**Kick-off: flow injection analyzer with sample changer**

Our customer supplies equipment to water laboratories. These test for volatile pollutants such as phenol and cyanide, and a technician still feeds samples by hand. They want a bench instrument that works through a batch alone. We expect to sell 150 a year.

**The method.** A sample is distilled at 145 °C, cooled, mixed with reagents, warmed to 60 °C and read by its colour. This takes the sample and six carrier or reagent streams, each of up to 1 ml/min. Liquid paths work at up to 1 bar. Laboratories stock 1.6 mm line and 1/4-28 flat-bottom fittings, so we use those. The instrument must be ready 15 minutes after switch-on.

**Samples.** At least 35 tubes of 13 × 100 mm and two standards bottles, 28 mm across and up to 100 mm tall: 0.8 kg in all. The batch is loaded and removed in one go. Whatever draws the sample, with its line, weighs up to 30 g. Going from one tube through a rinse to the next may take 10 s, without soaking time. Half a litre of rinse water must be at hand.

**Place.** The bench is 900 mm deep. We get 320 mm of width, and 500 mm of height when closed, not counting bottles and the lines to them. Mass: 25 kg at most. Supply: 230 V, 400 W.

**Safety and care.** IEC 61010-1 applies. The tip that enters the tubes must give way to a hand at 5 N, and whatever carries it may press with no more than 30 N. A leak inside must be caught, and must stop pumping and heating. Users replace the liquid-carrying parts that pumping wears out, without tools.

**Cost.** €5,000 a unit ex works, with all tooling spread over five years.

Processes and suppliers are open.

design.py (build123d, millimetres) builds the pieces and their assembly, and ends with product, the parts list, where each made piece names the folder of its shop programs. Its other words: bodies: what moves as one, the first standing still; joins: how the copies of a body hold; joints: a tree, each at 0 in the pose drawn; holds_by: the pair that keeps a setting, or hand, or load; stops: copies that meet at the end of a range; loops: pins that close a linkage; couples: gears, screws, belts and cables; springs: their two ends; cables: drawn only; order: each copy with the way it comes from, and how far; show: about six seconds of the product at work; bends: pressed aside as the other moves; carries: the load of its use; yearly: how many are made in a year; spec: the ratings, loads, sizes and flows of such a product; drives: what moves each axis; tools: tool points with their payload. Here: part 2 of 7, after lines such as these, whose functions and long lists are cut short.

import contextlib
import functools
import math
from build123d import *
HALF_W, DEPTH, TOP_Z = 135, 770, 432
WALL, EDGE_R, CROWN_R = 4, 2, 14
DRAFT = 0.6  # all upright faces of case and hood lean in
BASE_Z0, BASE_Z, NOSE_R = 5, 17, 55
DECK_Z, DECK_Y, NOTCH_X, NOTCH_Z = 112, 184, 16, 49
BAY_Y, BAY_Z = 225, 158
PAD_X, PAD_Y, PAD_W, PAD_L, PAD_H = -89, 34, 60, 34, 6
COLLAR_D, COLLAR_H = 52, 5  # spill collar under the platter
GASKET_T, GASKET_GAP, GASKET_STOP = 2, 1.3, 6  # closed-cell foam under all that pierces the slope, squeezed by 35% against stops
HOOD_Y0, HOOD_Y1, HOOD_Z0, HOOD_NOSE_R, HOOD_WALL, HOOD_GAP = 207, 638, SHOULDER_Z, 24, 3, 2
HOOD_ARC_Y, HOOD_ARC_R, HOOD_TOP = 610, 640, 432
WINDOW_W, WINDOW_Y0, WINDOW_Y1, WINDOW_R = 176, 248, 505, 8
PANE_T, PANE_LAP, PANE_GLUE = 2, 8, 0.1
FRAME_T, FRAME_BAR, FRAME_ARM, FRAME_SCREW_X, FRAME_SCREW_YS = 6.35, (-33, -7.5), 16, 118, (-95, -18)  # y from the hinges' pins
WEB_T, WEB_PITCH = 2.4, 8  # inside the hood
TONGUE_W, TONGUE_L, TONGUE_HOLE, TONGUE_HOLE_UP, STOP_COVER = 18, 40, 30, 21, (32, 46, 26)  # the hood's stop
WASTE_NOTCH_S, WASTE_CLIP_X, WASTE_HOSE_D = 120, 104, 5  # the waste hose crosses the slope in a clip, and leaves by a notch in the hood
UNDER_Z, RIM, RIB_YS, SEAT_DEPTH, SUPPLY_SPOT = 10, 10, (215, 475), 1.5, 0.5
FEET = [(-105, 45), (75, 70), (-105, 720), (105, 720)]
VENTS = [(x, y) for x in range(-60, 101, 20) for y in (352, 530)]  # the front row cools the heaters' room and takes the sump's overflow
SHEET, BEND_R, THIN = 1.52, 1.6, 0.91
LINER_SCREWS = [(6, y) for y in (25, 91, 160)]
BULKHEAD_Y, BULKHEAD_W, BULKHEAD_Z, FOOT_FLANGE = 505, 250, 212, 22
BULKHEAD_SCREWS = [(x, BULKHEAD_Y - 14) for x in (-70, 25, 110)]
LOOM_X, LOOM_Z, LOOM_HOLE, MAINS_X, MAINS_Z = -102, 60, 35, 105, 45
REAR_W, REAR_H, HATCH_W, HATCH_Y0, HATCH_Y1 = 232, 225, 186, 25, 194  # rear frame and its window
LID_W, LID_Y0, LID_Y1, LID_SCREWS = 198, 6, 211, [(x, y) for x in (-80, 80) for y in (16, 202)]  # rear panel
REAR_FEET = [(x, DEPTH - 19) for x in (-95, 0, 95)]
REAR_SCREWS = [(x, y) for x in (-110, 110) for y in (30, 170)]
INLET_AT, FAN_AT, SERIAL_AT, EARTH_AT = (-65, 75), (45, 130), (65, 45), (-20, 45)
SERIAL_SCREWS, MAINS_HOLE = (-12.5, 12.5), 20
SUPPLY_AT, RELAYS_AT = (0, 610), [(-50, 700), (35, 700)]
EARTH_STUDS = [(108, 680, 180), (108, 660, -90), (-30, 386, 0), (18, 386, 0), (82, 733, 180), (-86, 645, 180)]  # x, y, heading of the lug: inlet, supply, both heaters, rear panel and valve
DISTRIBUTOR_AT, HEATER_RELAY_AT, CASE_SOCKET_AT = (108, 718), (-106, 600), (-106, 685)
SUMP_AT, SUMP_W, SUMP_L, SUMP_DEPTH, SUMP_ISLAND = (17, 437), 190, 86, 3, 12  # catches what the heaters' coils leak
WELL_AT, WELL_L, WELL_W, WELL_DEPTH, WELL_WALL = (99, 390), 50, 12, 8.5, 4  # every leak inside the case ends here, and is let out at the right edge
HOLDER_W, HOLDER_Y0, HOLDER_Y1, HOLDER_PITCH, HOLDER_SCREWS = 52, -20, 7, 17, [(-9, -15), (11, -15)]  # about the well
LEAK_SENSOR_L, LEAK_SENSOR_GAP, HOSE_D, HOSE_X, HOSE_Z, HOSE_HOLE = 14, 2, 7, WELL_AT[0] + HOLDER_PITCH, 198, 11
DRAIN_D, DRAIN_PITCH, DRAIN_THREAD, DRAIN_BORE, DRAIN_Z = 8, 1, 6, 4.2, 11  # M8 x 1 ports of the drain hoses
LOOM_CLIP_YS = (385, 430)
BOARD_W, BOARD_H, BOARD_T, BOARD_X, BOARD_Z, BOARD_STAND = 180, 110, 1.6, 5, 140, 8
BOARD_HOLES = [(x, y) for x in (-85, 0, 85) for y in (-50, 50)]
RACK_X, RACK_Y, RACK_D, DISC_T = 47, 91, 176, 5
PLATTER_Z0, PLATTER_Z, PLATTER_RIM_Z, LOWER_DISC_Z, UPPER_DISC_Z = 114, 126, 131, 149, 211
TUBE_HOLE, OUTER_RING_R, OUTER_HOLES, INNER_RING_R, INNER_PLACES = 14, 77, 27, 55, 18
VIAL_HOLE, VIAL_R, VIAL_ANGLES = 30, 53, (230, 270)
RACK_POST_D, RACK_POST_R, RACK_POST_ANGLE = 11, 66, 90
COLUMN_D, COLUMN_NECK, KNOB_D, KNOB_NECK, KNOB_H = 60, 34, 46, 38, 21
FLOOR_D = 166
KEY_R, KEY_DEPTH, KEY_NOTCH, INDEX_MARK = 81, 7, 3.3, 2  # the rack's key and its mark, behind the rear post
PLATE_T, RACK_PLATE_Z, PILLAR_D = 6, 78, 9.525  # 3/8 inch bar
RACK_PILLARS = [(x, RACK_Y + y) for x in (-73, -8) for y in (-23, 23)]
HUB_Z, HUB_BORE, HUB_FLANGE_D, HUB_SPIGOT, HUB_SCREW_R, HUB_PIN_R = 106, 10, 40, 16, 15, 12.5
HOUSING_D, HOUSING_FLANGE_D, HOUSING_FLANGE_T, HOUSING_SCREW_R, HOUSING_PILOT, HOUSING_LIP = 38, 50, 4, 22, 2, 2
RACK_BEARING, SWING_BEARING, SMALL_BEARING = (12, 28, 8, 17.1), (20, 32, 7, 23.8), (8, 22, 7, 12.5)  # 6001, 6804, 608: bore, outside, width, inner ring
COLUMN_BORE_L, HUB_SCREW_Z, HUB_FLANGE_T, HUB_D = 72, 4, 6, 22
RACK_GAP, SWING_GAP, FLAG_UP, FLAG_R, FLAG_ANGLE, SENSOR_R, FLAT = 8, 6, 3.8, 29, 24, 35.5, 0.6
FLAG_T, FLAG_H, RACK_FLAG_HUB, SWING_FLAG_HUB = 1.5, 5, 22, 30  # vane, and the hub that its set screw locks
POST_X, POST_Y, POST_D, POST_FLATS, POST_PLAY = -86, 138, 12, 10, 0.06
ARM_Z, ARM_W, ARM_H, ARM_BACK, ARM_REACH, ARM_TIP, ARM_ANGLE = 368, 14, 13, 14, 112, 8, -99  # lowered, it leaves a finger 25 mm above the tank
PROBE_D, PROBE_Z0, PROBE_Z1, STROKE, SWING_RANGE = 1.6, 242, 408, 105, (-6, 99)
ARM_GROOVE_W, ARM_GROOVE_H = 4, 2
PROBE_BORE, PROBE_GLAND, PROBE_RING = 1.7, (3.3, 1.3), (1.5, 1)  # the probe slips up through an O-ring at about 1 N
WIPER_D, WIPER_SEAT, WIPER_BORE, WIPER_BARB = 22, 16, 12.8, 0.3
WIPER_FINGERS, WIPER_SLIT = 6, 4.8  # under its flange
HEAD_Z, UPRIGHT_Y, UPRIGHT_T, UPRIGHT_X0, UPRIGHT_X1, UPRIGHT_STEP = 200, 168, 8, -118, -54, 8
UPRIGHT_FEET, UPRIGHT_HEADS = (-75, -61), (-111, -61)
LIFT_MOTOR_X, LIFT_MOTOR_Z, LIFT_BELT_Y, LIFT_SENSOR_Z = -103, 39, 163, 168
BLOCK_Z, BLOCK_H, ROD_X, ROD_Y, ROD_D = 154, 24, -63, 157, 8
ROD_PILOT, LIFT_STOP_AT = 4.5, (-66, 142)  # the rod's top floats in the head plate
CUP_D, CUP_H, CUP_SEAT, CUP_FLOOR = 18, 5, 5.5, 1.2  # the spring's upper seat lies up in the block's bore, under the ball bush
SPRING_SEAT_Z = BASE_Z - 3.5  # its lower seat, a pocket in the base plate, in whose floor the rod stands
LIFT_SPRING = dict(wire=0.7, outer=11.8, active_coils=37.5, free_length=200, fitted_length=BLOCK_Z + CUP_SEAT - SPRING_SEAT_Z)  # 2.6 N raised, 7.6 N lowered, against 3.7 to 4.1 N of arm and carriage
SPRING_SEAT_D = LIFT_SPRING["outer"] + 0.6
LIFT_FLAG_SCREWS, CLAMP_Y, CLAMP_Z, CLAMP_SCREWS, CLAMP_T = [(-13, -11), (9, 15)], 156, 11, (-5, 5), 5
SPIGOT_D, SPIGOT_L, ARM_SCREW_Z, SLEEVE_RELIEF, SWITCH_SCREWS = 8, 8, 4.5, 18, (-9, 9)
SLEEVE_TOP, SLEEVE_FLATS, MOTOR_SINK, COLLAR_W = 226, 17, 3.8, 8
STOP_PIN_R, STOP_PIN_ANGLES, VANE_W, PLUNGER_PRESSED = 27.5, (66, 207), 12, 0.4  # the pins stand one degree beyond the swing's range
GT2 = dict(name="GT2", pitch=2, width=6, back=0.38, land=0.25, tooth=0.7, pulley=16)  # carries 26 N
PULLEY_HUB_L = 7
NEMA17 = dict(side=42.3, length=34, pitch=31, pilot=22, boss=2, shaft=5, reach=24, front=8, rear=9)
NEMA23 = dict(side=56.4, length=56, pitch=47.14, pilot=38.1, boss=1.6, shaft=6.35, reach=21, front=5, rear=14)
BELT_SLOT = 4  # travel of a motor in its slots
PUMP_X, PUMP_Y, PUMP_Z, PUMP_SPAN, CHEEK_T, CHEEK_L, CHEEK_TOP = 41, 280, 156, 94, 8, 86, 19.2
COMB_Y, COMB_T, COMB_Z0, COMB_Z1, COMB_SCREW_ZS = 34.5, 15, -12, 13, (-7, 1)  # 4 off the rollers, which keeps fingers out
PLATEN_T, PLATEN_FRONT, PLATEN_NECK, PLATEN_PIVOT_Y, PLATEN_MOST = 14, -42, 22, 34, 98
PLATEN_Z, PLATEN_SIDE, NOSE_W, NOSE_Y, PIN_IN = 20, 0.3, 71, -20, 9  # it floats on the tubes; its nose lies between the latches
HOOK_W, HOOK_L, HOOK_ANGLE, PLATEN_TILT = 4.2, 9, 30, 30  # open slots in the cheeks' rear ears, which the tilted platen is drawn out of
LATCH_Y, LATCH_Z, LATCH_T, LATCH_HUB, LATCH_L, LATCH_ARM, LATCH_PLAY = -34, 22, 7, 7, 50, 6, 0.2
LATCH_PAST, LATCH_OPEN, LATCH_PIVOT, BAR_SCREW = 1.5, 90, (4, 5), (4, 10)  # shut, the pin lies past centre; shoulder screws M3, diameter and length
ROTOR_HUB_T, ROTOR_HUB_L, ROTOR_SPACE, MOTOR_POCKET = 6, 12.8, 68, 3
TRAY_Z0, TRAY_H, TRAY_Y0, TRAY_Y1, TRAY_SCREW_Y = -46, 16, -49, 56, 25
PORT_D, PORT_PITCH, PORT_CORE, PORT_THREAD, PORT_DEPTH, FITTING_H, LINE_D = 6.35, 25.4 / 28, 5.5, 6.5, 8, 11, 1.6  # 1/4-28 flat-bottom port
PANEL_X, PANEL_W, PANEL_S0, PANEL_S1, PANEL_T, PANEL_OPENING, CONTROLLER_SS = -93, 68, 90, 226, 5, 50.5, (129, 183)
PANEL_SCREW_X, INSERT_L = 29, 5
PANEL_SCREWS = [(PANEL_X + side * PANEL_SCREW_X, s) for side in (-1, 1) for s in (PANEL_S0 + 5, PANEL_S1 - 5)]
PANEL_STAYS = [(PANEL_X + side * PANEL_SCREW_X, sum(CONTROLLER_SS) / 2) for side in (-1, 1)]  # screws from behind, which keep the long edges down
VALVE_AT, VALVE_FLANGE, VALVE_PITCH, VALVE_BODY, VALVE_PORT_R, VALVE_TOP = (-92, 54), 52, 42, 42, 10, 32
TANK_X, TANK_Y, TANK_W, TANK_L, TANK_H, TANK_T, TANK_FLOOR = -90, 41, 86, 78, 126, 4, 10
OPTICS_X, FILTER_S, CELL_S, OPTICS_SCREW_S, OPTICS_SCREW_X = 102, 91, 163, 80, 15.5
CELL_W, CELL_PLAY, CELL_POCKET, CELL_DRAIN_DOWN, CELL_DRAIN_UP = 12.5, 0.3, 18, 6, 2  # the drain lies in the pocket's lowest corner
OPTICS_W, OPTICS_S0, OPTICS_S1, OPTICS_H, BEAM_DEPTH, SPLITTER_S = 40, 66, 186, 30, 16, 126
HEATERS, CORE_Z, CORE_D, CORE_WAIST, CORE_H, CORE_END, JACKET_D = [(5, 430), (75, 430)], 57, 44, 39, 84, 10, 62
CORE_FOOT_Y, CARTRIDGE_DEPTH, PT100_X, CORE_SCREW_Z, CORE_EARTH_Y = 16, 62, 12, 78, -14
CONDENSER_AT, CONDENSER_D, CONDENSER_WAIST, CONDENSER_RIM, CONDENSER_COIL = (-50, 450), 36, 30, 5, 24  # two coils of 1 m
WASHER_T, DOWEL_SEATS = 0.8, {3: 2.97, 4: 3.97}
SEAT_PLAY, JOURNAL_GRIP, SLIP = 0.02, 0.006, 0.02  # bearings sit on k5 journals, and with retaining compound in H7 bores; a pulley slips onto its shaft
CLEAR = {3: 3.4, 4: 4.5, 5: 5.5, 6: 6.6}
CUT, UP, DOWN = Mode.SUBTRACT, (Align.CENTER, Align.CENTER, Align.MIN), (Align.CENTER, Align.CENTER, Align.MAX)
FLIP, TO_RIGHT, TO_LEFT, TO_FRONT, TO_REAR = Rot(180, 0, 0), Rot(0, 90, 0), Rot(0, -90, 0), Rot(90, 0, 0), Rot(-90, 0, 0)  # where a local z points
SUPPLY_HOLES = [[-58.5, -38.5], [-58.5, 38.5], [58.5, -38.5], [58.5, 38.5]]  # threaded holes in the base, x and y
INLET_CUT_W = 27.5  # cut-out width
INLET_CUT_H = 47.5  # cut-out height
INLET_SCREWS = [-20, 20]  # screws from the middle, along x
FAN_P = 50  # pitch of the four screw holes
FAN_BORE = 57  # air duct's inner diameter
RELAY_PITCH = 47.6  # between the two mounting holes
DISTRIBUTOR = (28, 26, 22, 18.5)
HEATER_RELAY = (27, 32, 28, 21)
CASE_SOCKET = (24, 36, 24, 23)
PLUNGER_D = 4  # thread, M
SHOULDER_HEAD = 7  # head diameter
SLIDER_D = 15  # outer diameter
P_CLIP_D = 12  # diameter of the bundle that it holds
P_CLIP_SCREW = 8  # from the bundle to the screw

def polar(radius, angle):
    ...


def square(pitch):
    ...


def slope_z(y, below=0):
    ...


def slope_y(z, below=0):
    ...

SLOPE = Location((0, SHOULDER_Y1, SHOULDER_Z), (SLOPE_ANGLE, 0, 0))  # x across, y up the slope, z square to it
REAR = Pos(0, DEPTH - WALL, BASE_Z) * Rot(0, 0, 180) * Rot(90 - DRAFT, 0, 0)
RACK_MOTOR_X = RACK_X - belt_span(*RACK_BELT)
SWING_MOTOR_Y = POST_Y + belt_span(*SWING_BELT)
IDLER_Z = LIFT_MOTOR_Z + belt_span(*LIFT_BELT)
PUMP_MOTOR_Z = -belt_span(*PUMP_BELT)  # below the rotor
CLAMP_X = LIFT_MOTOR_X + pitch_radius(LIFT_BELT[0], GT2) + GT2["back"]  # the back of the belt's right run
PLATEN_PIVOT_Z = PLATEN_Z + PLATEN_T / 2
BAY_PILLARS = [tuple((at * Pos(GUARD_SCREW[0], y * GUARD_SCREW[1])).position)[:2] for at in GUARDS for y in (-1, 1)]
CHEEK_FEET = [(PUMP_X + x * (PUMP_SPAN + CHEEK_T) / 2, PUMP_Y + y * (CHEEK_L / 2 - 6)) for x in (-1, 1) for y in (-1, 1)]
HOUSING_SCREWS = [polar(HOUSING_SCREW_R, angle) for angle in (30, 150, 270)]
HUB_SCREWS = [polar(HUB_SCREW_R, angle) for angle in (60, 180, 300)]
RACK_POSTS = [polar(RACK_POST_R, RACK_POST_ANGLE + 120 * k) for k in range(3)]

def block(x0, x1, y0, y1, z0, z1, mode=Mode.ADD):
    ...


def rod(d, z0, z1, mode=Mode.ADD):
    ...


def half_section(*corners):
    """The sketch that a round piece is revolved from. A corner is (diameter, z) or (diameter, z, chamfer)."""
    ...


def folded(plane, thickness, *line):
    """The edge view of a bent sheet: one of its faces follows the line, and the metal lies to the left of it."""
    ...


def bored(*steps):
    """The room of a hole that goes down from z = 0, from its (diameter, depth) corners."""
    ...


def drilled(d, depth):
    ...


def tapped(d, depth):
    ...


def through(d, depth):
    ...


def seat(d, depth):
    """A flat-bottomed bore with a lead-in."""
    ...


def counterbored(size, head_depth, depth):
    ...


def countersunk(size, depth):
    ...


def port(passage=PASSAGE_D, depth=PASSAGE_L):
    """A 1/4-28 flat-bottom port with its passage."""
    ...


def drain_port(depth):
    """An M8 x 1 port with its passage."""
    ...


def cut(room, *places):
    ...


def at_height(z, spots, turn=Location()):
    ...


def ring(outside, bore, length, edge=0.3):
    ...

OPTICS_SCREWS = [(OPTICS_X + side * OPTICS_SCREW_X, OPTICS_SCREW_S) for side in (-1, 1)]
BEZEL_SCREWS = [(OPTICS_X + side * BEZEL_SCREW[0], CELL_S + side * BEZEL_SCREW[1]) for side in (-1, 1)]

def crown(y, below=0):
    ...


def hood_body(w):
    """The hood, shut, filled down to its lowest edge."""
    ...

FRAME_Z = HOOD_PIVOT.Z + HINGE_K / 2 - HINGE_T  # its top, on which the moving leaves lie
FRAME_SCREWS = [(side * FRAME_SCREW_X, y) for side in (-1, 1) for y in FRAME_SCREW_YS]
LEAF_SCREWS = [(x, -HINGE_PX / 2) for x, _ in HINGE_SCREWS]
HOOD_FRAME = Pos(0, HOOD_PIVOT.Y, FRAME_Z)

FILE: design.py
def make_hood_frame():
    """Leads the torque of hinges and stop into the hood's cheeks."""
    outer, inner, tip = FRAME_SCREW_X + FRAME_ARM / 2, FRAME_SCREW_X - FRAME_ARM / 2, FRAME_SCREW_YS[0] - FRAME_ARM / 2
    side = [(inner, FRAME_BAR[0]), (inner, tip), (outer, tip), (outer, FRAME_BAR[1]), (TONGUE_W / 2, FRAME_BAR[1]), (TONGUE_W / 2, TONGUE_L)]
    with BuildPart() as frame:
        with BuildSketch() as plan:
            Polygon(*side, *[(-x, y) for x, y in side[::-1]], align=None)
            fillet([v for v in plan.vertices() if abs(v.X) > TONGUE_W], 6)
            fillet([v for v in plan.vertices() if abs(v.X) < TONGUE_W], 3)
            with Locations(*FRAME_SCREWS):
                Circle(CLEAR[4] / 2, mode=CUT)
            with Locations(*LEAF_SCREWS):
                Circle(5 / 2, mode=CUT)
        extrude(amount=FRAME_T)
    return frame.part


def make_hood():
    with BuildPart() as hood:
        add(hood_body(0))
        add(hood_body(HOOD_WALL), mode=CUT)
        with BuildSketch(Plane.YZ):  # the cheeks follow the slope
            Polygon((slope_y(HOOD_Z0 - HOOD_GAP), HOOD_Z0), (DEPTH, HOOD_Z0), (DEPTH, slope_z(DEPTH) + HOOD_GAP), align=None)
        extrude(amount=HALF_W, both=True, mode=CUT)
        notch = (SLOPE * Pos(0, WASTE_NOTCH_S)).position
        with BuildSketch(Plane.YZ.offset(HALF_W - 10)) as way:  # for the waste tube
            with Locations((notch.Y, notch.Z)):
                Polygon((-8, -8), (8, -8), (5, 11), (-5, 11), align=None)
            fillet(way.vertices().group_by(Axis.Y)[-1], 4)
        extrude(amount=10, mode=CUT)
        with BuildSketch(Plane.XY.offset(crown(WINDOW_Y0)[1] - 10)):
            with Locations((0, (WINDOW_Y0 + WINDOW_Y1) / 2)):
                RectangleRounded(WINDOW_W + 1, WINDOW_Y1 - WINDOW_Y0 + 1, WINDOW_R + 1)
        extrude(amount=HOOD_TOP - crown(WINDOW_Y0)[1] + 10, taper=DRAFT, mode=CUT)
        with BuildSketch(Plane(HOOD_FRAME)):  # bosses for the frame's inserts, on a rib that is webbed to the cheek
            with Locations(*[(side * FRAME_SCREW_X, sum(FRAME_SCREW_YS) / 2) for side in (-1, 1)]):
                Rectangle(WEB_T, FRAME_SCREW_YS[1] - FRAME_SCREW_YS[0] + 2 * WEB_PITCH + WEB_T)
            for x, y in FRAME_SCREWS:
                with Locations((x, y)):
                    Circle(4.8)
                with Locations((x + math.copysign(7, x), y)), GridLocations(0, WEB_PITCH, 1, 3):
                    Rectangle(14, WEB_T)
        extrude(amount=HOOD_TOP - FRAME_Z, taper=-DRAFT)
        add(hood_body(0), mode=Mode.INTERSECT)
        cut(through(5, 6.4), *[HOOD_FRAME * at for at in at_height(0, FRAME_SCREWS, FLIP)])
    return hood.part


PANE_RADIUS = HOOD_ARC_R - HOOD_WALL - PANE_GLUE - PANE_T
PANE_ANGLES = [math.degrees(math.asin((HOOD_ARC_Y - y) / PANE_RADIUS)) for y in (WINDOW_Y1 + PANE_LAP, WINDOW_Y0 - PANE_LAP)]


def make_window():
    """Bonded under the hood's opening; its origin is the centre of the crown."""
    with BuildPart() as pane:
        with BuildSketch(Plane.XZ.rotated((PANE_ANGLES[0], 0, 0))):
            with Locations((0, PANE_RADIUS + PANE_T / 2)):
                Rectangle(WINDOW_W + 2 * PANE_LAP, PANE_T)
        revolve(axis=Axis.X, revolution_arc=PANE_ANGLES[1] - PANE_ANGLES[0])
    return pane.part


SUPPLY_SCREWS = [(SUPPLY_AT[0] + x, SUPPLY_AT[1] + y) for x, y in SUPPLY_HOLES]
RELAY_SCREWS = [(x + side * RELAY_PITCH / 2, y) for x, y in RELAYS_AT for side in (-1, 1)]
HEATER_SCREWS = [(x, y + side * CORE_FOOT_Y) for x, y in HEATERS for side in (-1, 1)]
LOOM_SCREWS = [(LOOM_X + P_CLIP_D / 2 + P_CLIP_SCREW, y) for y in LOOM_CLIP_YS]
PROBE_SCREWS = [(x, UPRIGHT_Y + UPRIGHT_T / 2) for x in UPRIGHT_FEET] + [(ROD_X, ROD_Y)]
UNIT_SCREWS = [(x, y + side * unit[3]) for (x, y), unit in ((DISTRIBUTOR_AT, DISTRIBUTOR), (HEATER_RELAY_AT, HEATER_RELAY), (CASE_SOCKET_AT, CASE_SOCKET)) for side in (-1, 1)]
HOLDER_FEET = [(WELL_AT[0] + x, WELL_AT[1] + y) for x, y in HOLDER_SCREWS]
WELL_DRAIN = Pos(HALF_W, WELL_AT[1], DRAIN_Z) * TO_RIGHT * Rot(0, 0, 90)


def make_base_plate():
    with BuildPart() as base:
        with BuildSketch(Plane.XY.offset(BASE_Z0)) as plan:
            with Locations((0, DEPTH / 2)):
                Rectangle(2 * HALF_W, DEPTH)
            fillet(plan.vertices().group_by(Axis.Y)[-1], CROWN_R)
            fillet(plan.vertices().sort_by_distance((HALF_W, 0, 0))[0], NOSE_R)
            fillet(plan.vertices().sort_by_distance((-HALF_W, 0, 0))[0], 2 * EDGE_R)
        extrude(amount=BASE_Z - BASE_Z0)
        with BuildSketch(Plane.XY.offset(BASE_Z0)) as pockets:  # they take the feet and the screws' heads
            with Locations((0, DEPTH / 2)):
                Rectangle(2 * (HALF_W - RIM), DEPTH - 2 * RIM)
            with Locations(*[(0, y) for y in RIB_YS]):
                Rectangle(2 * HALF_W, RIM, mode=CUT)
            with Locations((HALF_W, WELL_AT[1])):  # left solid under the well
                Rectangle(2 * (HALF_W - WELL_AT[0] + WELL_WALL) + WELL_L, WELL_W + 2 * WELL_WALL, mode=CUT)
            nose = pockets.vertices().sort_by_distance((HALF_W, 0, 0))[0]
            fillet([v for v in pockets.vertices() if v != nose], 9)
            fillet(pockets.vertices().sort_by_distance((HALF_W, 0, 0))[0], NOSE_R - RIM)
        extrude(amount=UNDER_Z - BASE_Z0, mode=CUT)
        with BuildSketch(Plane.XY.offset(BASE_Z)):  # grooves that locate the pump's cheeks and the probe drive
            with Locations(*[(x, PUMP_Y) for x, _ in CHEEK_FEET[::2]]):
                SlotCenterToCenter(CHEEK_L, CHEEK_T + 0.2, rotation=90)
            with Locations(((UPRIGHT_X0 - UPRIGHT_STEP + UPRIGHT_X1) / 2, UPRIGHT_Y + UPRIGHT_T / 2)):
                SlotCenterToCenter(UPRIGHT_X1 - UPRIGHT_X0 + UPRIGHT_STEP, UPRIGHT_T + 0.2)
            with Locations((0, (VENTS[0][1] + SUMP_AT[1]) / 2)):  # the sump's overflow
                SlotCenterToCenter(SUMP_AT[1] - VENTS[0][1] - 30, 7, rotation=90)
        extrude(amount=-SEAT_DEPTH, mode=CUT)
        cut(through(SPRING_SEAT_D, BASE_Z - SPRING_SEAT_Z), (ROD_X, ROD_Y, BASE_Z))  # seats of lift spring and guide rod
        cut(through(ROD_D + 0.1, SEAT_DEPTH), (ROD_X, ROD_Y, SPRING_SEAT_Z))
        with BuildSketch(Plane.XY.offset(BASE_Z)):  # the sump, with islands for the heaters' spacers and the condenser
            with Locations(SUMP_AT):
                RectangleRounded(SUMP_W, SUMP_L, 8)
            with Locations(*HEATER_SCREWS):
                Circle(SUMP_ISLAND / 2, mode=CUT)
            with Locations(CONDENSER_AT):
                Circle(CONDENSER_D / 2, mode=CUT)
        extrude(amount=-SUMP_DEPTH, mode=CUT)
        with BuildSketch(Plane.XY.offset(BASE_Z)):  # the well, into which the sump runs off
            with Locations(WELL_AT):
                SlotOverall(WELL_L, WELL_W)
        extrude(amount=-WELL_DEPTH, mode=CUT)
        cut(drain_port(HALF_W - WELL_AT[0] - WELL_L / 2 + 2), WELL_DRAIN)
        with BuildSketch(Plane.XY.offset(BASE_Z)):  # air inlet
            with Locations(*VENTS):
                SlotOverall(36, 8, rotation=90)
        extrude(amount=-BASE_Z, mode=CUT)
        cut(through(3, BASE_Z), *at_height(BASE_Z, LINER_SCREWS + HOLDER_FEET))
        cut(through(4, BASE_Z), *at_height(BASE_Z, FEET + BULKHEAD_SCREWS + REAR_FEET + RELAY_SCREWS + UNIT_SCREWS + LOOM_SCREWS + [stud[:2] for stud in EARTH_STUDS]))
        cut(through(CLEAR[4], BASE_Z), *at_height(BASE_Z, RACK_PILLARS + BAY_PILLARS + CHEEK_FEET + HEATER_SCREWS + PROBE_SCREWS + [(PAD_X, PAD_Y), LIFT_STOP_AT, CONDENSER_AT]))
        cut(counterbored(3, SUPPLY_SPOT, BASE_Z), *at_height(UNDER_Z, SUPPLY_SCREWS, FLIP))
    return base.part


def make_deck_liner():
    """Closes the deck's overhang from below."""
    inset = WALL + 1
    with BuildPart() as liner:
        extrude(folded(Plane.XZ.offset(-inset), SHEET, (NOTCH_X - FOOT_FLANGE + 4, BASE_Z), (NOTCH_X, BASE_Z), (NOTCH_X, NOTCH_Z), (HALF_W - inset, NOTCH_Z)), amount=DECK_Y - 2 * inset, dir=(0, 1, 0))
        fillet(liner.edges().filter_by(Axis.Z).group_by(Axis.X)[-1], NOSE_R - inset)
        cut(through(CLEAR[3], SHEET), *at_height(BASE_Z + SHEET, LINER_SCREWS))
    return liner.part


BULKHEAD = Pos(0, BULKHEAD_Y, 0) * Rot(0, 0, 180) * TO_FRONT  # its rear face: z to the rear, y up
MAIN_BOARD = BULKHEAD * Pos(-BOARD_X, BOARD_Z, BOARD_STAND - SHEET)


def make_bulkhead():  # parts the heaters' room from board, supply and mains terminals
    with BuildPart() as wall:
        extrude(folded(Plane.YZ, SHEET, (BULKHEAD_Y - FOOT_FLANGE, BASE_Z), (BULKHEAD_Y, BASE_Z), (BULKHEAD_Y, BULKHEAD_Z)), amount=BULKHEAD_W / 2, both=True)
        fillet(wall.edges().filter_by(Axis.Y).group_by(Axis.Z)[-1], 6)
        cut(through(CLEAR[4], SHEET), *at_height(BASE_Z + SHEET, BULKHEAD_SCREWS))
        cut(through(4.2, SHEET), *[BULKHEAD * Pos(x - BOARD_X, y + BOARD_Z) for x, y in BOARD_HOLES])
        cut(through(LOOM_HOLE, SHEET), BULKHEAD * Pos(-LOOM_X, LOOM_Z))
        cut(through(MAINS_HOLE, SHEET), BULKHEAD * Pos(-MAINS_X, MAINS_Z))
        cut(through(HOSE_HOLE, SHEET), BULKHEAD * Pos(-HOSE_X, HOSE_Z))
    return wall.part


def make_rear_frame():  # holds the case's rear wall and the rear panel
    top = (REAR * Pos(0, REAR_H)).position
    with BuildPart() as frame:
        extrude(folded(Plane.YZ, SHEET, (DEPTH - WALL - FOOT_FLANGE, BASE_Z), (DEPTH - WALL, BASE_Z), (top.Y, top.Z)), amount=REAR_W / 2, both=True)
        cut(through(CLEAR[4], SHEET), *at_height(BASE_Z + SHEET, REAR_FEET))
        with BuildSketch(Plane(REAR)):
            with Locations(*REAR_SCREWS, *LID_SCREWS):
                Circle(5.4 / 2)  # self-clinching nuts M4
            with Locations((0, (HATCH_Y0 + HATCH_Y1) / 2)):
                RectangleRounded(HATCH_W, HATCH_Y1 - HATCH_Y0, 6)
        extrude(amount=2 * SHEET, both=True, mode=CUT)
    return frame.part


def make_rear_panel():
    """Comes off from outside, and opens the way to main board, supply, relays and every plug."""
    with BuildPart() as panel:
        with BuildSketch():
            with Locations((0, (LID_Y0 + LID_Y1) / 2)):
                RectangleRounded(LID_W, LID_Y1 - LID_Y0, 6)
        extrude(amount=-SHEET)
        with BuildSketch():
            with Locations(EARTH_AT, *LID_SCREWS):
                Circle(CLEAR[4] / 2)
            with Locations(INLET_AT):  # IEC 60320 C14 with switch and fuse
                RectangleRounded(INLET_CUT_W + 0.4, INLET_CUT_H + 0.4, 1)
                with Locations(*[(x, 0) for x in INLET_SCREWS]):
                    Circle(CLEAR[3] / 2)
            with Locations(SERIAL_AT):  # D-sub, nine pins
                RectangleRounded(18.4, 10, 2)
                with Locations(*[(x, 0) for x in SERIAL_SCREWS]):
                    Circle(3.1 / 2)
            with Locations(FAN_AT):
                with Locations(*square(FAN_P)):
                    Circle(CLEAR[4] / 2)
                for y in range(-21, 22, 7):
                    with Locations((0, y)):
                        SlotOverall(2 * math.sqrt((FAN_BORE / 2) ** 2 - y * y), 4.5)
        extrude(amount=-SHEET, mode=CUT)
    return panel.part


def make_controller_panel():  # plastic, since mains wires end behind it
    with BuildPart() as panel:
        with BuildSketch():
            with Locations((0, (PANEL_S0 + PANEL_S1) / 2)):
                RectangleRounded(PANEL_W, PANEL_S1 - PANEL_S0, 2)
            with Locations(*[(0, s) for s in CONTROLLER_SS]):  # DIN 43700 cut-out, 45 square
                Rectangle(45.3, 45.3, mode=CUT)
            with Locations(*[(x - PANEL_X, s) for x, s in PANEL_SCREWS]):
                Circle(CLEAR[3] / 2, mode=CUT)
        extrude(amount=PANEL_T)
        cut(through(4, INSERT_L - 1), *[Pos(x - PANEL_X, s) * FLIP for x, s in PANEL_STAYS])  # for inserts
    return panel.part


def gasket(width, length, y, screws, stop, windows):
    """stop: the diameter of the stops round the screws. windows: the place, width and length of each, or its place and diameter."""
    with BuildPart() as part:
        with BuildSketch():
            with Locations((0, y)):
                RectangleRounded(width, length, 2)
            with Locations(*screws):
                Circle(stop / 2 + 0.1, mode=CUT)
            for at, across, *along in windows:
                with Locations((0, at)):
                    if along:
                        RectangleRounded(across, *along, 2, mode=CUT)
                    else:
                        Circle(across / 2, mode=CUT)
        extrude(amount=GASKET_T)
    return part.part


def make_panel_gasket():
    middle = (PANEL_S0 + PANEL_S1) / 2
    return gasket(PANEL_W, PANEL_S1 - PANEL_S0, middle, [(x - PANEL_X, s) for x, s in PANEL_SCREWS + PANEL_STAYS], 4, [(middle, PANEL_OPENING, PANEL_S1 - PANEL_S0 - 22)])


def make_valve_gasket():
    return gasket(VALVE_FLANGE, VALVE_FLANGE, 0, square(VALVE_PITCH), 4, [(0, VALVE_BODY + 2)])


def make_optics_gasket():
    screws = [(x - OPTICS_X, s) for x, s in OPTICS_SCREWS + BEZEL_SCREWS]
    return gasket(OPTICS_W, OPTICS_S1 - OPTICS_S0, (OPTICS_S0 + OPTICS_S1) / 2, screws, GASKET_STOP, [(s, CELL_POCKET + 1) for s in (FILTER_S, CELL_S)])


HOLDER_H = LEAK_SENSOR_L + LEAK_SENSOR_GAP - WELL_DEPTH


def make_sensor_holder():
    """Covers the well; it holds the leak sensor's tip just over the floor, and the ends of both drain hoses beside it."""
    with BuildPart() as holder:
        with BuildSketch():
            with Locations((0, (HOLDER_Y0 + HOLDER_Y1) / 2)):
                RectangleRounded(HOLDER_W, HOLDER_Y1 - HOLDER_Y0, 3)
        extrude(amount=HOLDER_H)
        cut(through(6, HOLDER_H), (-HOLDER_PITCH, 0, HOLDER_H))
        cut(through(DRAIN_D, HOLDER_H), (0, 0, HOLDER_H), (HOLDER_PITCH, 0, HOLDER_H))
        cut(through(CLEAR[3], HOLDER_H), *at_height(HOLDER_H, HOLDER_SCREWS))
    return holder.part


def pillar(length):
    with BuildPart() as part:
        revolve(half_section((0, 0), (PILLAR_D, 0, 0.5), (PILLAR_D, length, 0.5), (0, length)), Axis.Z)
        cut(tapped(4, 12), Pos(0, 0, length), FLIP)
    return part.part


def make_rack_pillar():
    return pillar(RACK_PLATE_Z - BASE_Z)


def make_bay_pillar():
    return pillar(BAY_Z - WALL - BASE_Z)


def make_deck_pillar():
    return pillar(DECK_Z + PAD_H - WALL - BASE_Z)


def make_lift_stop():
    return pillar(BLOCK_Z - STROKE - BASE_Z)


# ================================================================ rack
def motor_slots(x, y, along):
    """Sketches the slots in which a NEMA 17 flange slides to tension its belt."""
    with Locations((x, y)):
        SlotCenterToCenter(BELT_SLOT, NEMA17["pilot"] + 0.4, rotation=along, mode=CUT)
        with Locations(*square(NEMA17["pitch"])):
            SlotCenterToCenter(BELT_SLOT, CLEAR[3], rotation=along, mode=CUT)


def housing_seat(bearing, sensor_angle):
    """Seat of a bearing housing under a plate, which also holds the upper bearing down, and the home switch's holes."""
    cut(through(HOUSING_D + 2 * SLIP, HOUSING_PILOT), FLIP)
    cut(through(bearing[1] - 4, PLATE_T), FLIP)
    cut(through(3, PLATE_T), *at_height(PLATE_T, HOUSING_SCREWS), *[Rot(0, 0, sensor_angle) * Pos(SENSOR_R, y, PLATE_T) for y in SWITCH_SCREWS])

def make_rack_plate():  # its origin is the spindle
    with BuildPart() as plate:
        with BuildSketch() as plan:
            left = RACK_PILLARS[0][0] - RACK_X - 7
            Polygon((left, -29), (29, -29), (29, 29), (left, 29), align=None)
            fillet(plan.vertices().group_by(Axis.X)[-1], 20)
            fillet(plan.vertices().group_by(Axis.X)[0], 5)
            motor_slots(RACK_MOTOR_X - RACK_X, 0, 0)
            with Locations(*[(x - RACK_X, y - RACK_Y) for x, y in RACK_PILLARS]):
                Circle(CLEAR[4] / 2, mode=CUT)
        extrude(amount=PLATE_T)
        housing_seat(RACK_BEARING, 180)
    return plate.part


def housing_length(bearing, gap):
    return HOUSING_LIP + 2 * bearing[2] + gap


def bearing_housing(bearing, gap):  # both bearings lie in one bore
    top, bore = housing_length(bearing, gap), bearing[1] + SEAT_PLAY
    flange = top - HOUSING_PILOT
    with BuildPart() as housing:
        revolve(half_section((bearing[1] - 3, 0, 0.3), (HOUSING_D, 0, 0.5), (HOUSING_D, flange - HOUSING_FLANGE_T), (HOUSING_FLANGE_D, flange - HOUSING_FLANGE_T, 0.3), (HOUSING_FLANGE_D, flange, 0.3), (HOUSING_D, flange), (HOUSING_D, top, 0.5), (bore, top, 0.5), (bore, HOUSING_LIP), (bearing[1] - 3, HOUSING_LIP)), Axis.Z)
        cut(through(CLEAR[3], HOUSING_FLANGE_T), *at_height(flange, HOUSING_SCREWS))
    return housing.part


def make_rack_housing():
    return bearing_housing(RACK_BEARING, RACK_GAP)


def make_rack_bearing_spacer():
    return ring(RACK_BEARING[1] - 0.2, RACK_BEARING[1] - 4, RACK_GAP)


FLAG_TOP = PLATE_T + FLAG_UP + FLAG_T  # over the underside of its plate
SPACER_L = FLAG_TOP - FLAG_H - HOUSING_PILOT
RACK_HOUSING_Z = RACK_PLATE_Z + HOUSING_PILOT - housing_length(RACK_BEARING, RACK_GAP)


def make_rack_inner_spacer():  # backs the lower inner ring while the spindle is pressed in
    return ring(16, RACK_BEARING[0] + 0.1, RACK_GAP)


def make_spindle_spacer():
    return ring(16, RACK_BEARING[0] + 0.1, SPACER_L)


def make_rack_spindle():
    d, journal = RACK_BEARING[0], housing_length(RACK_BEARING, RACK_GAP)
    shoulder, top = HUB_Z - RACK_HOUSING_Z, PLATTER_Z - RACK_HOUSING_Z
    with BuildPart() as spindle:
        revolve(half_section((0, 0), (15.5, 0, 0.3), (15.5, HOUSING_LIP), (d + JOURNAL_GRIP, HOUSING_LIP), (d + JOURNAL_GRIP, journal), (d - SLIP, journal), (d - SLIP, shoulder, 0.3), (HUB_BORE - 0.03, shoulder), (HUB_BORE - 0.03, top, 0.5), (0, top)), Axis.Z)
        block(d / 2 - FLAT, d, -d, d, journal + SPACER_L - 0.5, top, CUT)
        block(HUB_BORE / 2 - FLAT, d, -d, d, shoulder + 1, top, CUT)
    return spindle.part


def home_flag(vane, hub, bore):
    """The vane hangs from z = 0; a set screw in the hub bears on the shaft's flat, so that home has no play."""
    with BuildPart() as flag:
        with BuildSketch() as plan:
            add(vane)
            Circle(hub / 2)
            fillet([v for v in plan.vertices() if Vector(v).length < FLAG_R - 1 and abs(v.Y) > 1], 5)
        extrude(amount=-FLAG_T)
        rod(hub, -FLAG_H, 0)
        cut(through(bore, FLAG_H), (0, 0, 0))
        cut(through(3, hub / 2 - 2), Pos(hub / 2, 0, -FLAG_H / 2) * TO_RIGHT)
    return flag.part


def make_rack_flag():
    with BuildSketch() as vane:
        with BuildLine():
            rim = CenterArc((0, 0), FLAG_R, 180 - FLAG_ANGLE / 2, FLAG_ANGLE)
            Polyline(rim @ 0, (0, 0), rim @ 1)
        make_face()
    return home_flag(vane.sketch, RACK_FLAG_HUB, RACK_BEARING[0])


HUB_FACE = PLATTER_Z - 6 - HUB_Z


def make_platter_hub():
    with BuildPart() as hub:
        revolve(half_section((HUB_BORE, 0, 0.4), (HUB_D, 0, 0.5), (HUB_D, HUB_FACE - HUB_FLANGE_T), (HUB_FLANGE_D, HUB_FACE - HUB_FLANGE_T, 0.3), (HUB_FLANGE_D, HUB_FACE, 0.3), (HUB_SPIGOT - 0.1, HUB_FACE), (HUB_SPIGOT - 0.1, HUB_FACE + 20, 1), (HUB_BORE, HUB_FACE + 20, 0.4)), Axis.Z)
        cut(through(3, HUB_FLANGE_T), *at_height(HUB_FACE, HUB_SCREWS))
        cut(through(DOWEL_SEATS[3], HUB_FLANGE_T), (HUB_PIN_R, 0, HUB_FACE))
        cut(through(4, 8), Pos(HUB_D / 2, 0, HUB_SCREW_Z) * TO_RIGHT)
    return hub.part


def make_platter():
    floor, rim, recess = PLATTER_Z - PLATTER_Z0, PLATTER_RIM_Z - PLATTER_Z0, HUB_Z + HUB_FACE - PLATTER_Z0
    with BuildPart() as platter:
        revolve(half_section((COLLAR_D + 8, 0, 0.5), (RACK_D, 0, 1), (RACK_D, rim, 0.8), (RACK_D - 8, rim, 0.8), (RACK_D - 8, floor), (HUB_SPIGOT, floor), (HUB_SPIGOT, recess, 0.5), (COLLAR_D + 8, recess)), Axis.Z)
        cut(countersunk(3, floor), *at_height(floor, HUB_SCREWS))
        cut(through(3.1, floor), (HUB_PIN_R, 0, floor))
        cut(drilled(2.9, KEY_DEPTH), (*polar(KEY_R, RACK_POST_ANGLE), floor))
    return platter.part


def make_rack_disc():
    """Forty-one places for 13 mm tubes and two for standards."""
    inner = [RACK_POST_ANGLE + (k + 0.5) * 360 / INNER_PLACES for k in range(INNER_PLACES)]
    with BuildPart() as disc:
        with BuildSketch():
            Circle(RACK_D / 2)
            Circle(COLUMN_NECK / 2 + 0.15, mode=CUT)
            with PolarLocations(OUTER_RING_R, OUTER_HOLES, RACK_POST_ANGLE + 180 / OUTER_HOLES):
                Circle(TUBE_HOLE / 2, mode=CUT)
            with Locations(*[polar(INNER_RING_R, a) for a in inner if all(abs(a - vial) > 15 for vial in VIAL_ANGLES)]):
                Circle(TUBE_HOLE / 2, mode=CUT)
            with Locations(*[polar(VIAL_R, a) for a in VIAL_ANGLES]):
                Circle(VIAL_HOLE / 2, mode=CUT)
            with Locations(*RACK_POSTS):
                Circle(CLEAR[4] / 2, mode=CUT)
            with Locations(polar(RACK_D / 2, RACK_POST_ANGLE)):  # marks the key's side
                RegularPolygon(INDEX_MARK, 4, mode=CUT)
        extrude(amount=DISC_T)
    return disc.part


def make_rack_floor():
    """The tubes stand on it and are lifted with it; its notch takes the platter's key. It is drawn with its underside up."""
    with BuildPart() as floor:
        with BuildSketch():
            Circle(FLOOR_D / 2)
            Circle(COLUMN_NECK / 2 + 0.15, mode=CUT)
            with Locations(polar(FLOOR_D / 2, RACK_POST_ANGLE)):
                SlotCenterToCenter(FLOOR_D - 2 * KEY_R + 1, KEY_NOTCH, rotation=RACK_POST_ANGLE, mode=CUT)
        extrude(amount=DISC_T)
        cut(countersunk(4, DISC_T), *at_height(DISC_T, RACK_POSTS))
    return floor.part


def make_rack_post():
    length = UPPER_DISC_Z - LOWER_DISC_Z - DISC_T
    with BuildPart() as post:
        revolve(half_section((0, 0), (RACK_POST_D, 0, 0.3), (RACK_POST_D, length, 0.3), (0, length)), Axis.Z)
        cut(tapped(4, 14), Pos(0, 0, length), FLIP)
    return post.part


def make_rack_foot():
    return ring(RACK_POST_D, CLEAR[4], LOWER_DISC_Z - PLATTER_Z - DISC_T)


def make_rack_column():
    low, high = LOWER_DISC_Z + DISC_T - PLATTER_Z, UPPER_DISC_Z - PLATTER_Z
    top = high + DISC_T - 0.3
    with BuildPart() as column:
        revolve(half_section((HUB_SPIGOT, 0, 1), (COLUMN_NECK, 0, 0.8), (COLUMN_NECK, low), (COLUMN_D, low, 0.5), (COLUMN_D, high, 0.5), (COLUMN_NECK, high), (COLUMN_NECK, top, 0.5), (CLEAR[6], top), (CLEAR[6], COLUMN_BORE_L), (HUB_SPIGOT, COLUMN_BORE_L)), Axis.Z)
    return column.part


def make_rack_knob():
    with BuildPart() as knob:
        revolve(half_section((0, 0), (KNOB_NECK, 0, 0.5), (KNOB_NECK, KNOB_H - 11), (KNOB_D, KNOB_H - 10, 0.8), (KNOB_D, KNOB_H, 1.5), (0, KNOB_H)), Axis.Z)
        cut(tapped(6, 14), FLIP)
    return knob.part


# ================================================================ probe unit
UPRIGHT = Pos(0, UPRIGHT_Y + UPRIGHT_T, 0) * TO_FRONT  # x across, y up, z from its rear face to the front


def make_upright():
    low, step = BASE_Z - SEAT_DEPTH, LIFT_MOTOR_Z + 26
    with BuildPart() as plate:
        with BuildSketch() as plan:
            Polygon((UPRIGHT_X0 - UPRIGHT_STEP, low), (UPRIGHT_X1, low), (UPRIGHT_X1, HEAD_Z), (UPRIGHT_X0, HEAD_Z), (UPRIGHT_X0, step + UPRIGHT_STEP), (UPRIGHT_X0 - UPRIGHT_STEP, step), align=None)
            fillet([v for v in plan.vertices() if step - 1 < v.Y < HEAD_Z - 1], 8)
            with Locations((LIFT_MOTOR_X, LIFT_MOTOR_Z)):
                Circle((NEMA17["pilot"] + 0.2) / 2, mode=CUT)
            with Locations((LIFT_MOTOR_X, IDLER_Z - 1)):
                SlotCenterToCenter(BELT_SLOT + 1, 5.3, rotation=90, mode=CUT)
            with Locations((-78, 115)):
                SlotOverall(80, 26, rotation=90, mode=CUT)
        extrude(amount=UPRIGHT_T)
        cut(counterbored(3, MOTOR_SINK, UPRIGHT_T), *at_height(UPRIGHT_T, [(LIFT_MOTOR_X + x, LIFT_MOTOR_Z + y) for x, y in square(NEMA17["pitch"])]))
        cut(tapped(4, 12), *[Pos(x, low, UPRIGHT_T / 2) * TO_FRONT for x in UPRIGHT_FEET])
        cut(tapped(4, 8), *[Pos(x, HEAD_Z, UPRIGHT_T / 2) * TO_REAR for x in UPRIGHT_HEADS])
        cut(tapped(3, 6), *[Pos(UPRIGHT_X0, LIFT_SENSOR_Z + y, UPRIGHT_T / 2) * TO_LEFT for y in SWITCH_SCREWS])
    return plate.part


HEAD_SCREWS = [(x - POST_X, UPRIGHT_Y + UPRIGHT_T / 2 - POST_Y) for x in UPRIGHT_HEADS]


def make_head_plate():  # its origin is the post
    with BuildPart() as plate:
        with BuildSketch() as plan:
            rear = SWING_MOTOR_Y - POST_Y + 24
            Polygon((UPRIGHT_X0 - POST_X, -28), (UPRIGHT_X1 - POST_X, -28), (UPRIGHT_X1 - POST_X, rear), (UPRIGHT_X0 - POST_X, rear), align=None)
            fillet(plan.vertices(), 8)
            motor_slots(0, SWING_MOTOR_Y - POST_Y, 90)
            with Locations(*HEAD_SCREWS):
                Circle(CLEAR[4] / 2, mode=CUT)
            with Locations(*[polar(STOP_PIN_R, a) for a in STOP_PIN_ANGLES]):
                Circle(DOWEL_SEATS[4] / 2, mode=CUT)
        extrude(amount=PLATE_T)
        housing_seat(SWING_BEARING, 90)
        cut(seat(ROD_D + SLIP, PLATE_T), Pos(ROD_X - POST_X, ROD_Y - POST_Y) * FLIP)  # bored with the housing's seat; it spaces the rod from the post, and leaves its length free
    return plate.part


def make_swing_housing():
    return bearing_housing(SWING_BEARING, SWING_GAP)


def make_swing_bearing_spacer():
    return ring(SWING_BEARING[1] - 0.2, SWING_BEARING[1] - 3.5, SWING_GAP)


def make_swing_inner_spacer():
    return ring(23.5, SWING_BEARING[0] + 0.1, SWING_GAP)


def make_sleeve_spacer():
    return ring(23.5, SWING_BEARING[0] + 0.1, SPACER_L)


SWING_HOUSING_Z = HEAD_Z + HOUSING_PILOT - housing_length(SWING_BEARING, SWING_GAP)
SWING_PULLEY_Z = HEAD_Z + FLAG_TOP


def make_swing_sleeve():  # the post slides in it and is turned by its flats
    d, journal, top = SWING_BEARING[0], housing_length(SWING_BEARING, SWING_GAP), SLEEVE_TOP - SWING_HOUSING_Z
    with BuildPart() as sleeve:
        revolve(half_section((POST_D + 0.5, 0, 0.5), (23.5, 0, 0.3), (23.5, HOUSING_LIP), (d + JOURNAL_GRIP, HOUSING_LIP), (d + JOURNAL_GRIP, journal), (d - SLIP, journal), (d - SLIP, top, 0.5), (0, top), (0, SLEEVE_RELIEF), (POST_D + 0.5, SLEEVE_RELIEF)), Axis.Z)
        with BuildSketch():
            Circle(POST_D / 2)
            Rectangle(POST_FLATS, 2 * POST_D, mode=Mode.INTERSECT)
        extrude(amount=top, mode=CUT)
        for side in (-1, 1):
            block(side * SLEEVE_FLATS / 2, side * d, -d, d, journal + SPACER_L - 0.5, top, CUT)
        cut(through(CLEAR[PLUNGER_D], 7), Pos(-d / 2, 0, SWING_PULLEY_Z + PULLEY_HUB_L / 2 - SWING_HOUSING_Z) * TO_LEFT)
    return sleeve.part


def make_swing_flag():  # its vane works the home switch and meets the stop pins
    with BuildSketch() as vane:
        Rectangle(FLAG_R, VANE_W, rotation=90 - ARM_ANGLE, align=(Align.MIN, Align.CENTER))
        Circle(FLAG_R, mode=Mode.INTERSECT)
    return home_flag(vane.sketch, SWING_FLAG_HUB, SWING_BEARING[0])


def coil_spring(wire, outer, fitted_length, **_):
    with BuildPart() as spring:
        rod(outer, 0, fitted_length)
        rod(outer - 2 * wire, 0, fitted_length, CUT)
    return spring.part


def make_lift_spring():
    return coil_spring(**LIFT_SPRING)


def make_spring_cup():  # bears on the lift block, and keeps the spring off the ball bush's seal
    bore, recess, nose, top = ROD_D + 0.4, SPRING_SEAT_D, SLIDER_D - 0.2, CUP_SEAT + CUP_FLOOR
    with BuildPart() as cup:
        revolve(half_section((bore, top), (nose, top, 0.3), (nose, 0), (CUP_D, 0, 0.3), (CUP_D, -CUP_H, 0.3), (recess, -CUP_H, 1), (recess, CUP_SEAT), (bore, CUP_SEAT)), Axis.Z)
    return cup.part


POST_FOOT, POST_SHOULDER = SMALL_BEARING[2] - 0.2, ARM_Z - BLOCK_Z - 0.2
POST_JOURNAL, POST_SPIGOT = SMALL_BEARING[0] + JOURNAL_GRIP, SPIGOT_D - 0.03


def make_probe_post():
    d, shoulder, spigot, top = POST_D - POST_PLAY, POST_SHOULDER, POST_SPIGOT, POST_SHOULDER + SPIGOT_L
    with BuildPart() as post:
        revolve(half_section((0, 0), (POST_JOURNAL, 0, 0.4), (POST_JOURNAL, POST_FOOT), (d, POST_FOOT), (d, shoulder), (spigot, shoulder), (spigot, top, 0.5), (0, top)), Axis.Z)
        for side in (-1, 1):
            block(side * (POST_FLATS - POST_PLAY) / 2, side * d, -d, d, BLOCK_H, top, CUT)
        block(FLAT - SPIGOT_D / 2, -d, -d, d, shoulder + 1, top, CUT)
        cut(tapped(4, 10), FLIP)
    return post.part


def make_lift_block():  # its origin is the post
    face, rod_x, rod_y = CLAMP_X - POST_X, ROD_X - POST_X, ROD_Y - POST_Y
    with BuildPart() as part:
        with BuildSketch() as plan:
            Polygon((-18, -16), (16, -16), (rod_x + 10.5, rod_y - 8), (rod_x + 10.5, rod_y + 10), (face, rod_y + 10), (face, 8), (-18, 8), align=None)
            fillet(plan.vertices().sort_by_distance((face, 8, 0))[0], 5)
            fillet([v for v in plan.vertices() if v.Y < 0 or v.X > rod_x], 4)
        extrude(amount=BLOCK_H)
        cut(seat(SMALL_BEARING[1] + SEAT_PLAY, SMALL_BEARING[2]), FLIP)
        cut(through(17, BLOCK_H), FLIP)
        cut(seat(SLIDER_D + SEAT_PLAY, BLOCK_H), Pos(rod_x, rod_y) * FLIP)
        cut(tapped(3, 8), *at_height(0, LIFT_FLAG_SCREWS, FLIP))
        cut(tapped(3, 7), *[Pos(face, CLAMP_Y - POST_Y, CLAMP_Z + z) * TO_LEFT for z in CLAMP_SCREWS])
    return part.part


def make_belt_clamp():
    """Squeezes the belt's back against the lift block; z runs from the block's face and x to the rear."""
    with BuildPart() as clamp:
        block(-4, LIFT_BELT_Y - CLAMP_Y + GT2["width"] / 2 + 0.5, CLAMP_SCREWS[0] - 4, CLAMP_SCREWS[1] + 4, 0, CLAMP_T)
        block(LIFT_BELT_Y - CLAMP_Y - GT2["width"] / 2 - 0.3, 20, -BLOCK_H, BLOCK_H, 0, GT2["back"] + GT2["land"] + GT2["tooth"] - 0.3, CUT)
        cut(through(CLEAR[3], CLAMP_T), *[(0, y, CLAMP_T) for y in CLAMP_SCREWS])
    return clamp.part


def make_lift_flag():  # also holds the post's bearing in the lift block
    blade, beam = UPRIGHT_X0 - FLAG_UP - POST_X, LIFT_SENSOR_Z - BLOCK_Z
    with BuildPart() as flag:
        extrude(folded(Plane.XZ.offset(16), THIN, (13, 0), (blade, 0), (blade, beam + 6)), amount=UPRIGHT_Y - 2 - POST_Y + 16, dir=(0, 1, 0))
        block(blade - 5, -12, 8, 40, -5, 7, CUT)
        block(-13, 20, 20, 40, -5, 7, CUT)
        cut(through(17, THIN), (0, 0, 0))
        cut(through(CLEAR[3], THIN), *LIFT_FLAG_SCREWS)
    return flag.part


def make_probe_arm():
    with BuildPart() as arm:
        block(-ARM_BACK, ARM_REACH + ARM_TIP, -ARM_W / 2, ARM_W / 2, 0, ARM_H)
        fillet(arm.edges().filter_by(Axis.Z).group_by(Axis.X)[0], 4)
        fillet(arm.edges().filter_by(Axis.Z).group_by(Axis.X)[-1], 1.5)
        with BuildSketch(Plane.XY.offset(ARM_H)):
            with Locations(((ARM_REACH - ARM_TIP - ARM_BACK) / 2, 0)):
                SlotOverall(ARM_REACH - ARM_TIP + ARM_BACK - 6, ARM_GROOVE_W)
        extrude(amount=-ARM_GROOVE_H, mode=CUT)
        cut(seat(SPIGOT_D, SPIGOT_L + 1.5), FLIP)
        cut(through(4, ARM_BACK - 2), Pos(-ARM_BACK, 0, ARM_SCREW_Z) * TO_LEFT)
        cut(port(PROBE_BORE, ARM_H), (ARM_REACH, 0, ARM_H))
        cut(through(*PROBE_GLAND), (ARM_REACH, 0, ARM_H - PORT_DEPTH))
    return arm.part


WIPER_NECK, WIPER_CATCH = WIPER_SEAT - 0.1, -WALL - 0.2


def make_wiper_bush():
    barb, end = WIPER_SEAT + 2 * WIPER_BARB, WIPER_CATCH - 1.5  # its fingers snap behind the tower's wall
    with BuildPart() as bush:
        revolve(half_section((WIPER_BORE, end, 0.3), (WIPER_SEAT - 0.6, end), (barb, WIPER_CATCH - 0.3), (barb, WIPER_CATCH), (WIPER_NECK, WIPER_CATCH), (WIPER_NECK, 0), (WIPER_D, 0), (WIPER_D, 2, 0.8), (WIPER_BORE, 2)), Axis.Z)
        with PolarLocations(WIPER_SEAT / 2, WIPER_FINGERS):
            Box(WIPER_SEAT / 2, WIPER_SLIT, -end, align=DOWN, mode=CUT)
    return bush.part


def make_tank_floor():
    with BuildPart() as floor:
        Box(TANK_W, TANK_L, TANK_FLOOR, align=UP)
        with BuildSketch():
            with Locations((PAD_X - TANK_X, PAD_Y - TANK_Y)):
                RectangleRounded(PAD_W + 0.6, PAD_L + 0.6, 6)
        extrude(amount=PAD_H + 0.3, mode=CUT)
    return floor.part


def make_tank_front():
    with BuildPart() as wall:
        Box(TANK_W, TANK_H - TANK_FLOOR, TANK_T, align=UP)
    return wall.part


def make_tank_side():
    with BuildPart() as wall:
        Box(TANK_L - 2 * TANK_T, TANK_H - TANK_FLOOR, TANK_T, align=UP)
    return wall.part


# ================================================================ pump; the origin is the rotor's axis
CHEEK_SCREWS = [(side * x, y) for side in (-1, 1) for x, y in [(COMB_Y, z) for z in COMB_SCREW_ZS] + [(TRAY_SCREW_Y, TRAY_Z0 + TRAY_H / 2)]]


def pump_cheek(rear):
    """z runs outward from the inner face, y up; rear is the sign of x that points to the rear."""
    low, ear, lug, lug_top = BASE_Z - SEAT_DEPTH - PUMP_Z, PLATEN_PIVOT_Y - PLATEN_T / 2, LATCH_Y + LATCH_HUB, LATCH_Z + LATCH_HUB
    head, sink, bore = SHOULDER_HEAD + 0.5, CHEEK_T + LATCH_PLAY - LATCH_PIVOT[1], LATCH_PIVOT[0] + 0.1
    with BuildPart() as cheek:
        with BuildSketch() as plan:
            corners = [(-CHEEK_L / 2, low), (CHEEK_L / 2, low), (CHEEK_L / 2, PLATEN_Z + PLATEN_T), (ear, PLATEN_Z + PLATEN_T), (ear, CHEEK_TOP), (lug, CHEEK_TOP), (lug, lug_top), (-CHEEK_L / 2, lug_top)]
            Polygon(*[(rear * x, y) for x, y in corners[::rear]], align=None)
            fillet([v for v in plan.vertices() if v.Y > CHEEK_TOP + 1], PLATEN_T / 2 - 0.5)
            fillet([v for v in plan.vertices() if abs(v.Y - CHEEK_TOP) < 0.1], 2.5)
            with Locations(Pos(rear * PLATEN_PIVOT_Y, PLATEN_PIVOT_Z) * Rot(0, 0, rear * HOOK_ANGLE) * Pos(-rear * HOOK_L / 2, 0)):  # the tubes push the platen's pin up into its end
                SlotCenterToCenter(HOOK_L, HOOK_W, mode=CUT)
            Circle(SMALL_BEARING[1] / 2 - 2, mode=CUT)
        extrude(amount=CHEEK_T)
        cut(seat(SMALL_BEARING[1] + SEAT_PLAY, SMALL_BEARING[2]), FLIP)
        cut(countersunk(3, CHEEK_T), *at_height(CHEEK_T, CHEEK_SCREWS))
        cut(tapped(4, 12), *[Pos(y - PUMP_Y, low, CHEEK_T / 2) * TO_FRONT for _, y in CHEEK_FEET[:2]])
        cut(bored((head, 0), (head, sink), (bore, sink), (bore, CHEEK_T), (0, CHEEK_T)), (rear * LATCH_Y, LATCH_Z, CHEEK_T))
    return cheek.part


def make_left_cheek():
    with BuildPart() as cheek:
        add(pump_cheek(-1))
        with BuildSketch():  # lets the air reach the motor
            with Locations((0, PUMP_MOTOR_Z + 10)):
                RectangleRounded(54, 70, 10)
        extrude(amount=CHEEK_T, mode=CUT)
    return cheek.part


def make_right_cheek():
    with BuildPart() as cheek:
        add(pump_cheek(1))
        with BuildSketch():  # NEMA 23 flange, in slots
            with Locations((0, PUMP_MOTOR_Z - 8)):
                RectangleRounded(NEMA23["side"] + 1, NEMA23["side"] + 16 + BELT_SLOT + 1, 4)
        extrude(amount=MOTOR_POCKET, mode=CUT)
        with BuildSketch():
            with Locations((0, PUMP_MOTOR_Z + BELT_SLOT / 2 - 1)):
                SlotCenterToCenter(BELT_SLOT, NEMA23["pilot"] + 0.3, rotation=90)
                with Locations(*square(NEMA23["pitch"])):
                    SlotCenterToCenter(BELT_SLOT, CLEAR[4], rotation=90)
        extrude(amount=CHEEK_T, mode=CUT)
    return cheek.part


PUMP_PULLEY_X = PUMP_SPAN / 2 + CHEEK_T + 0.6
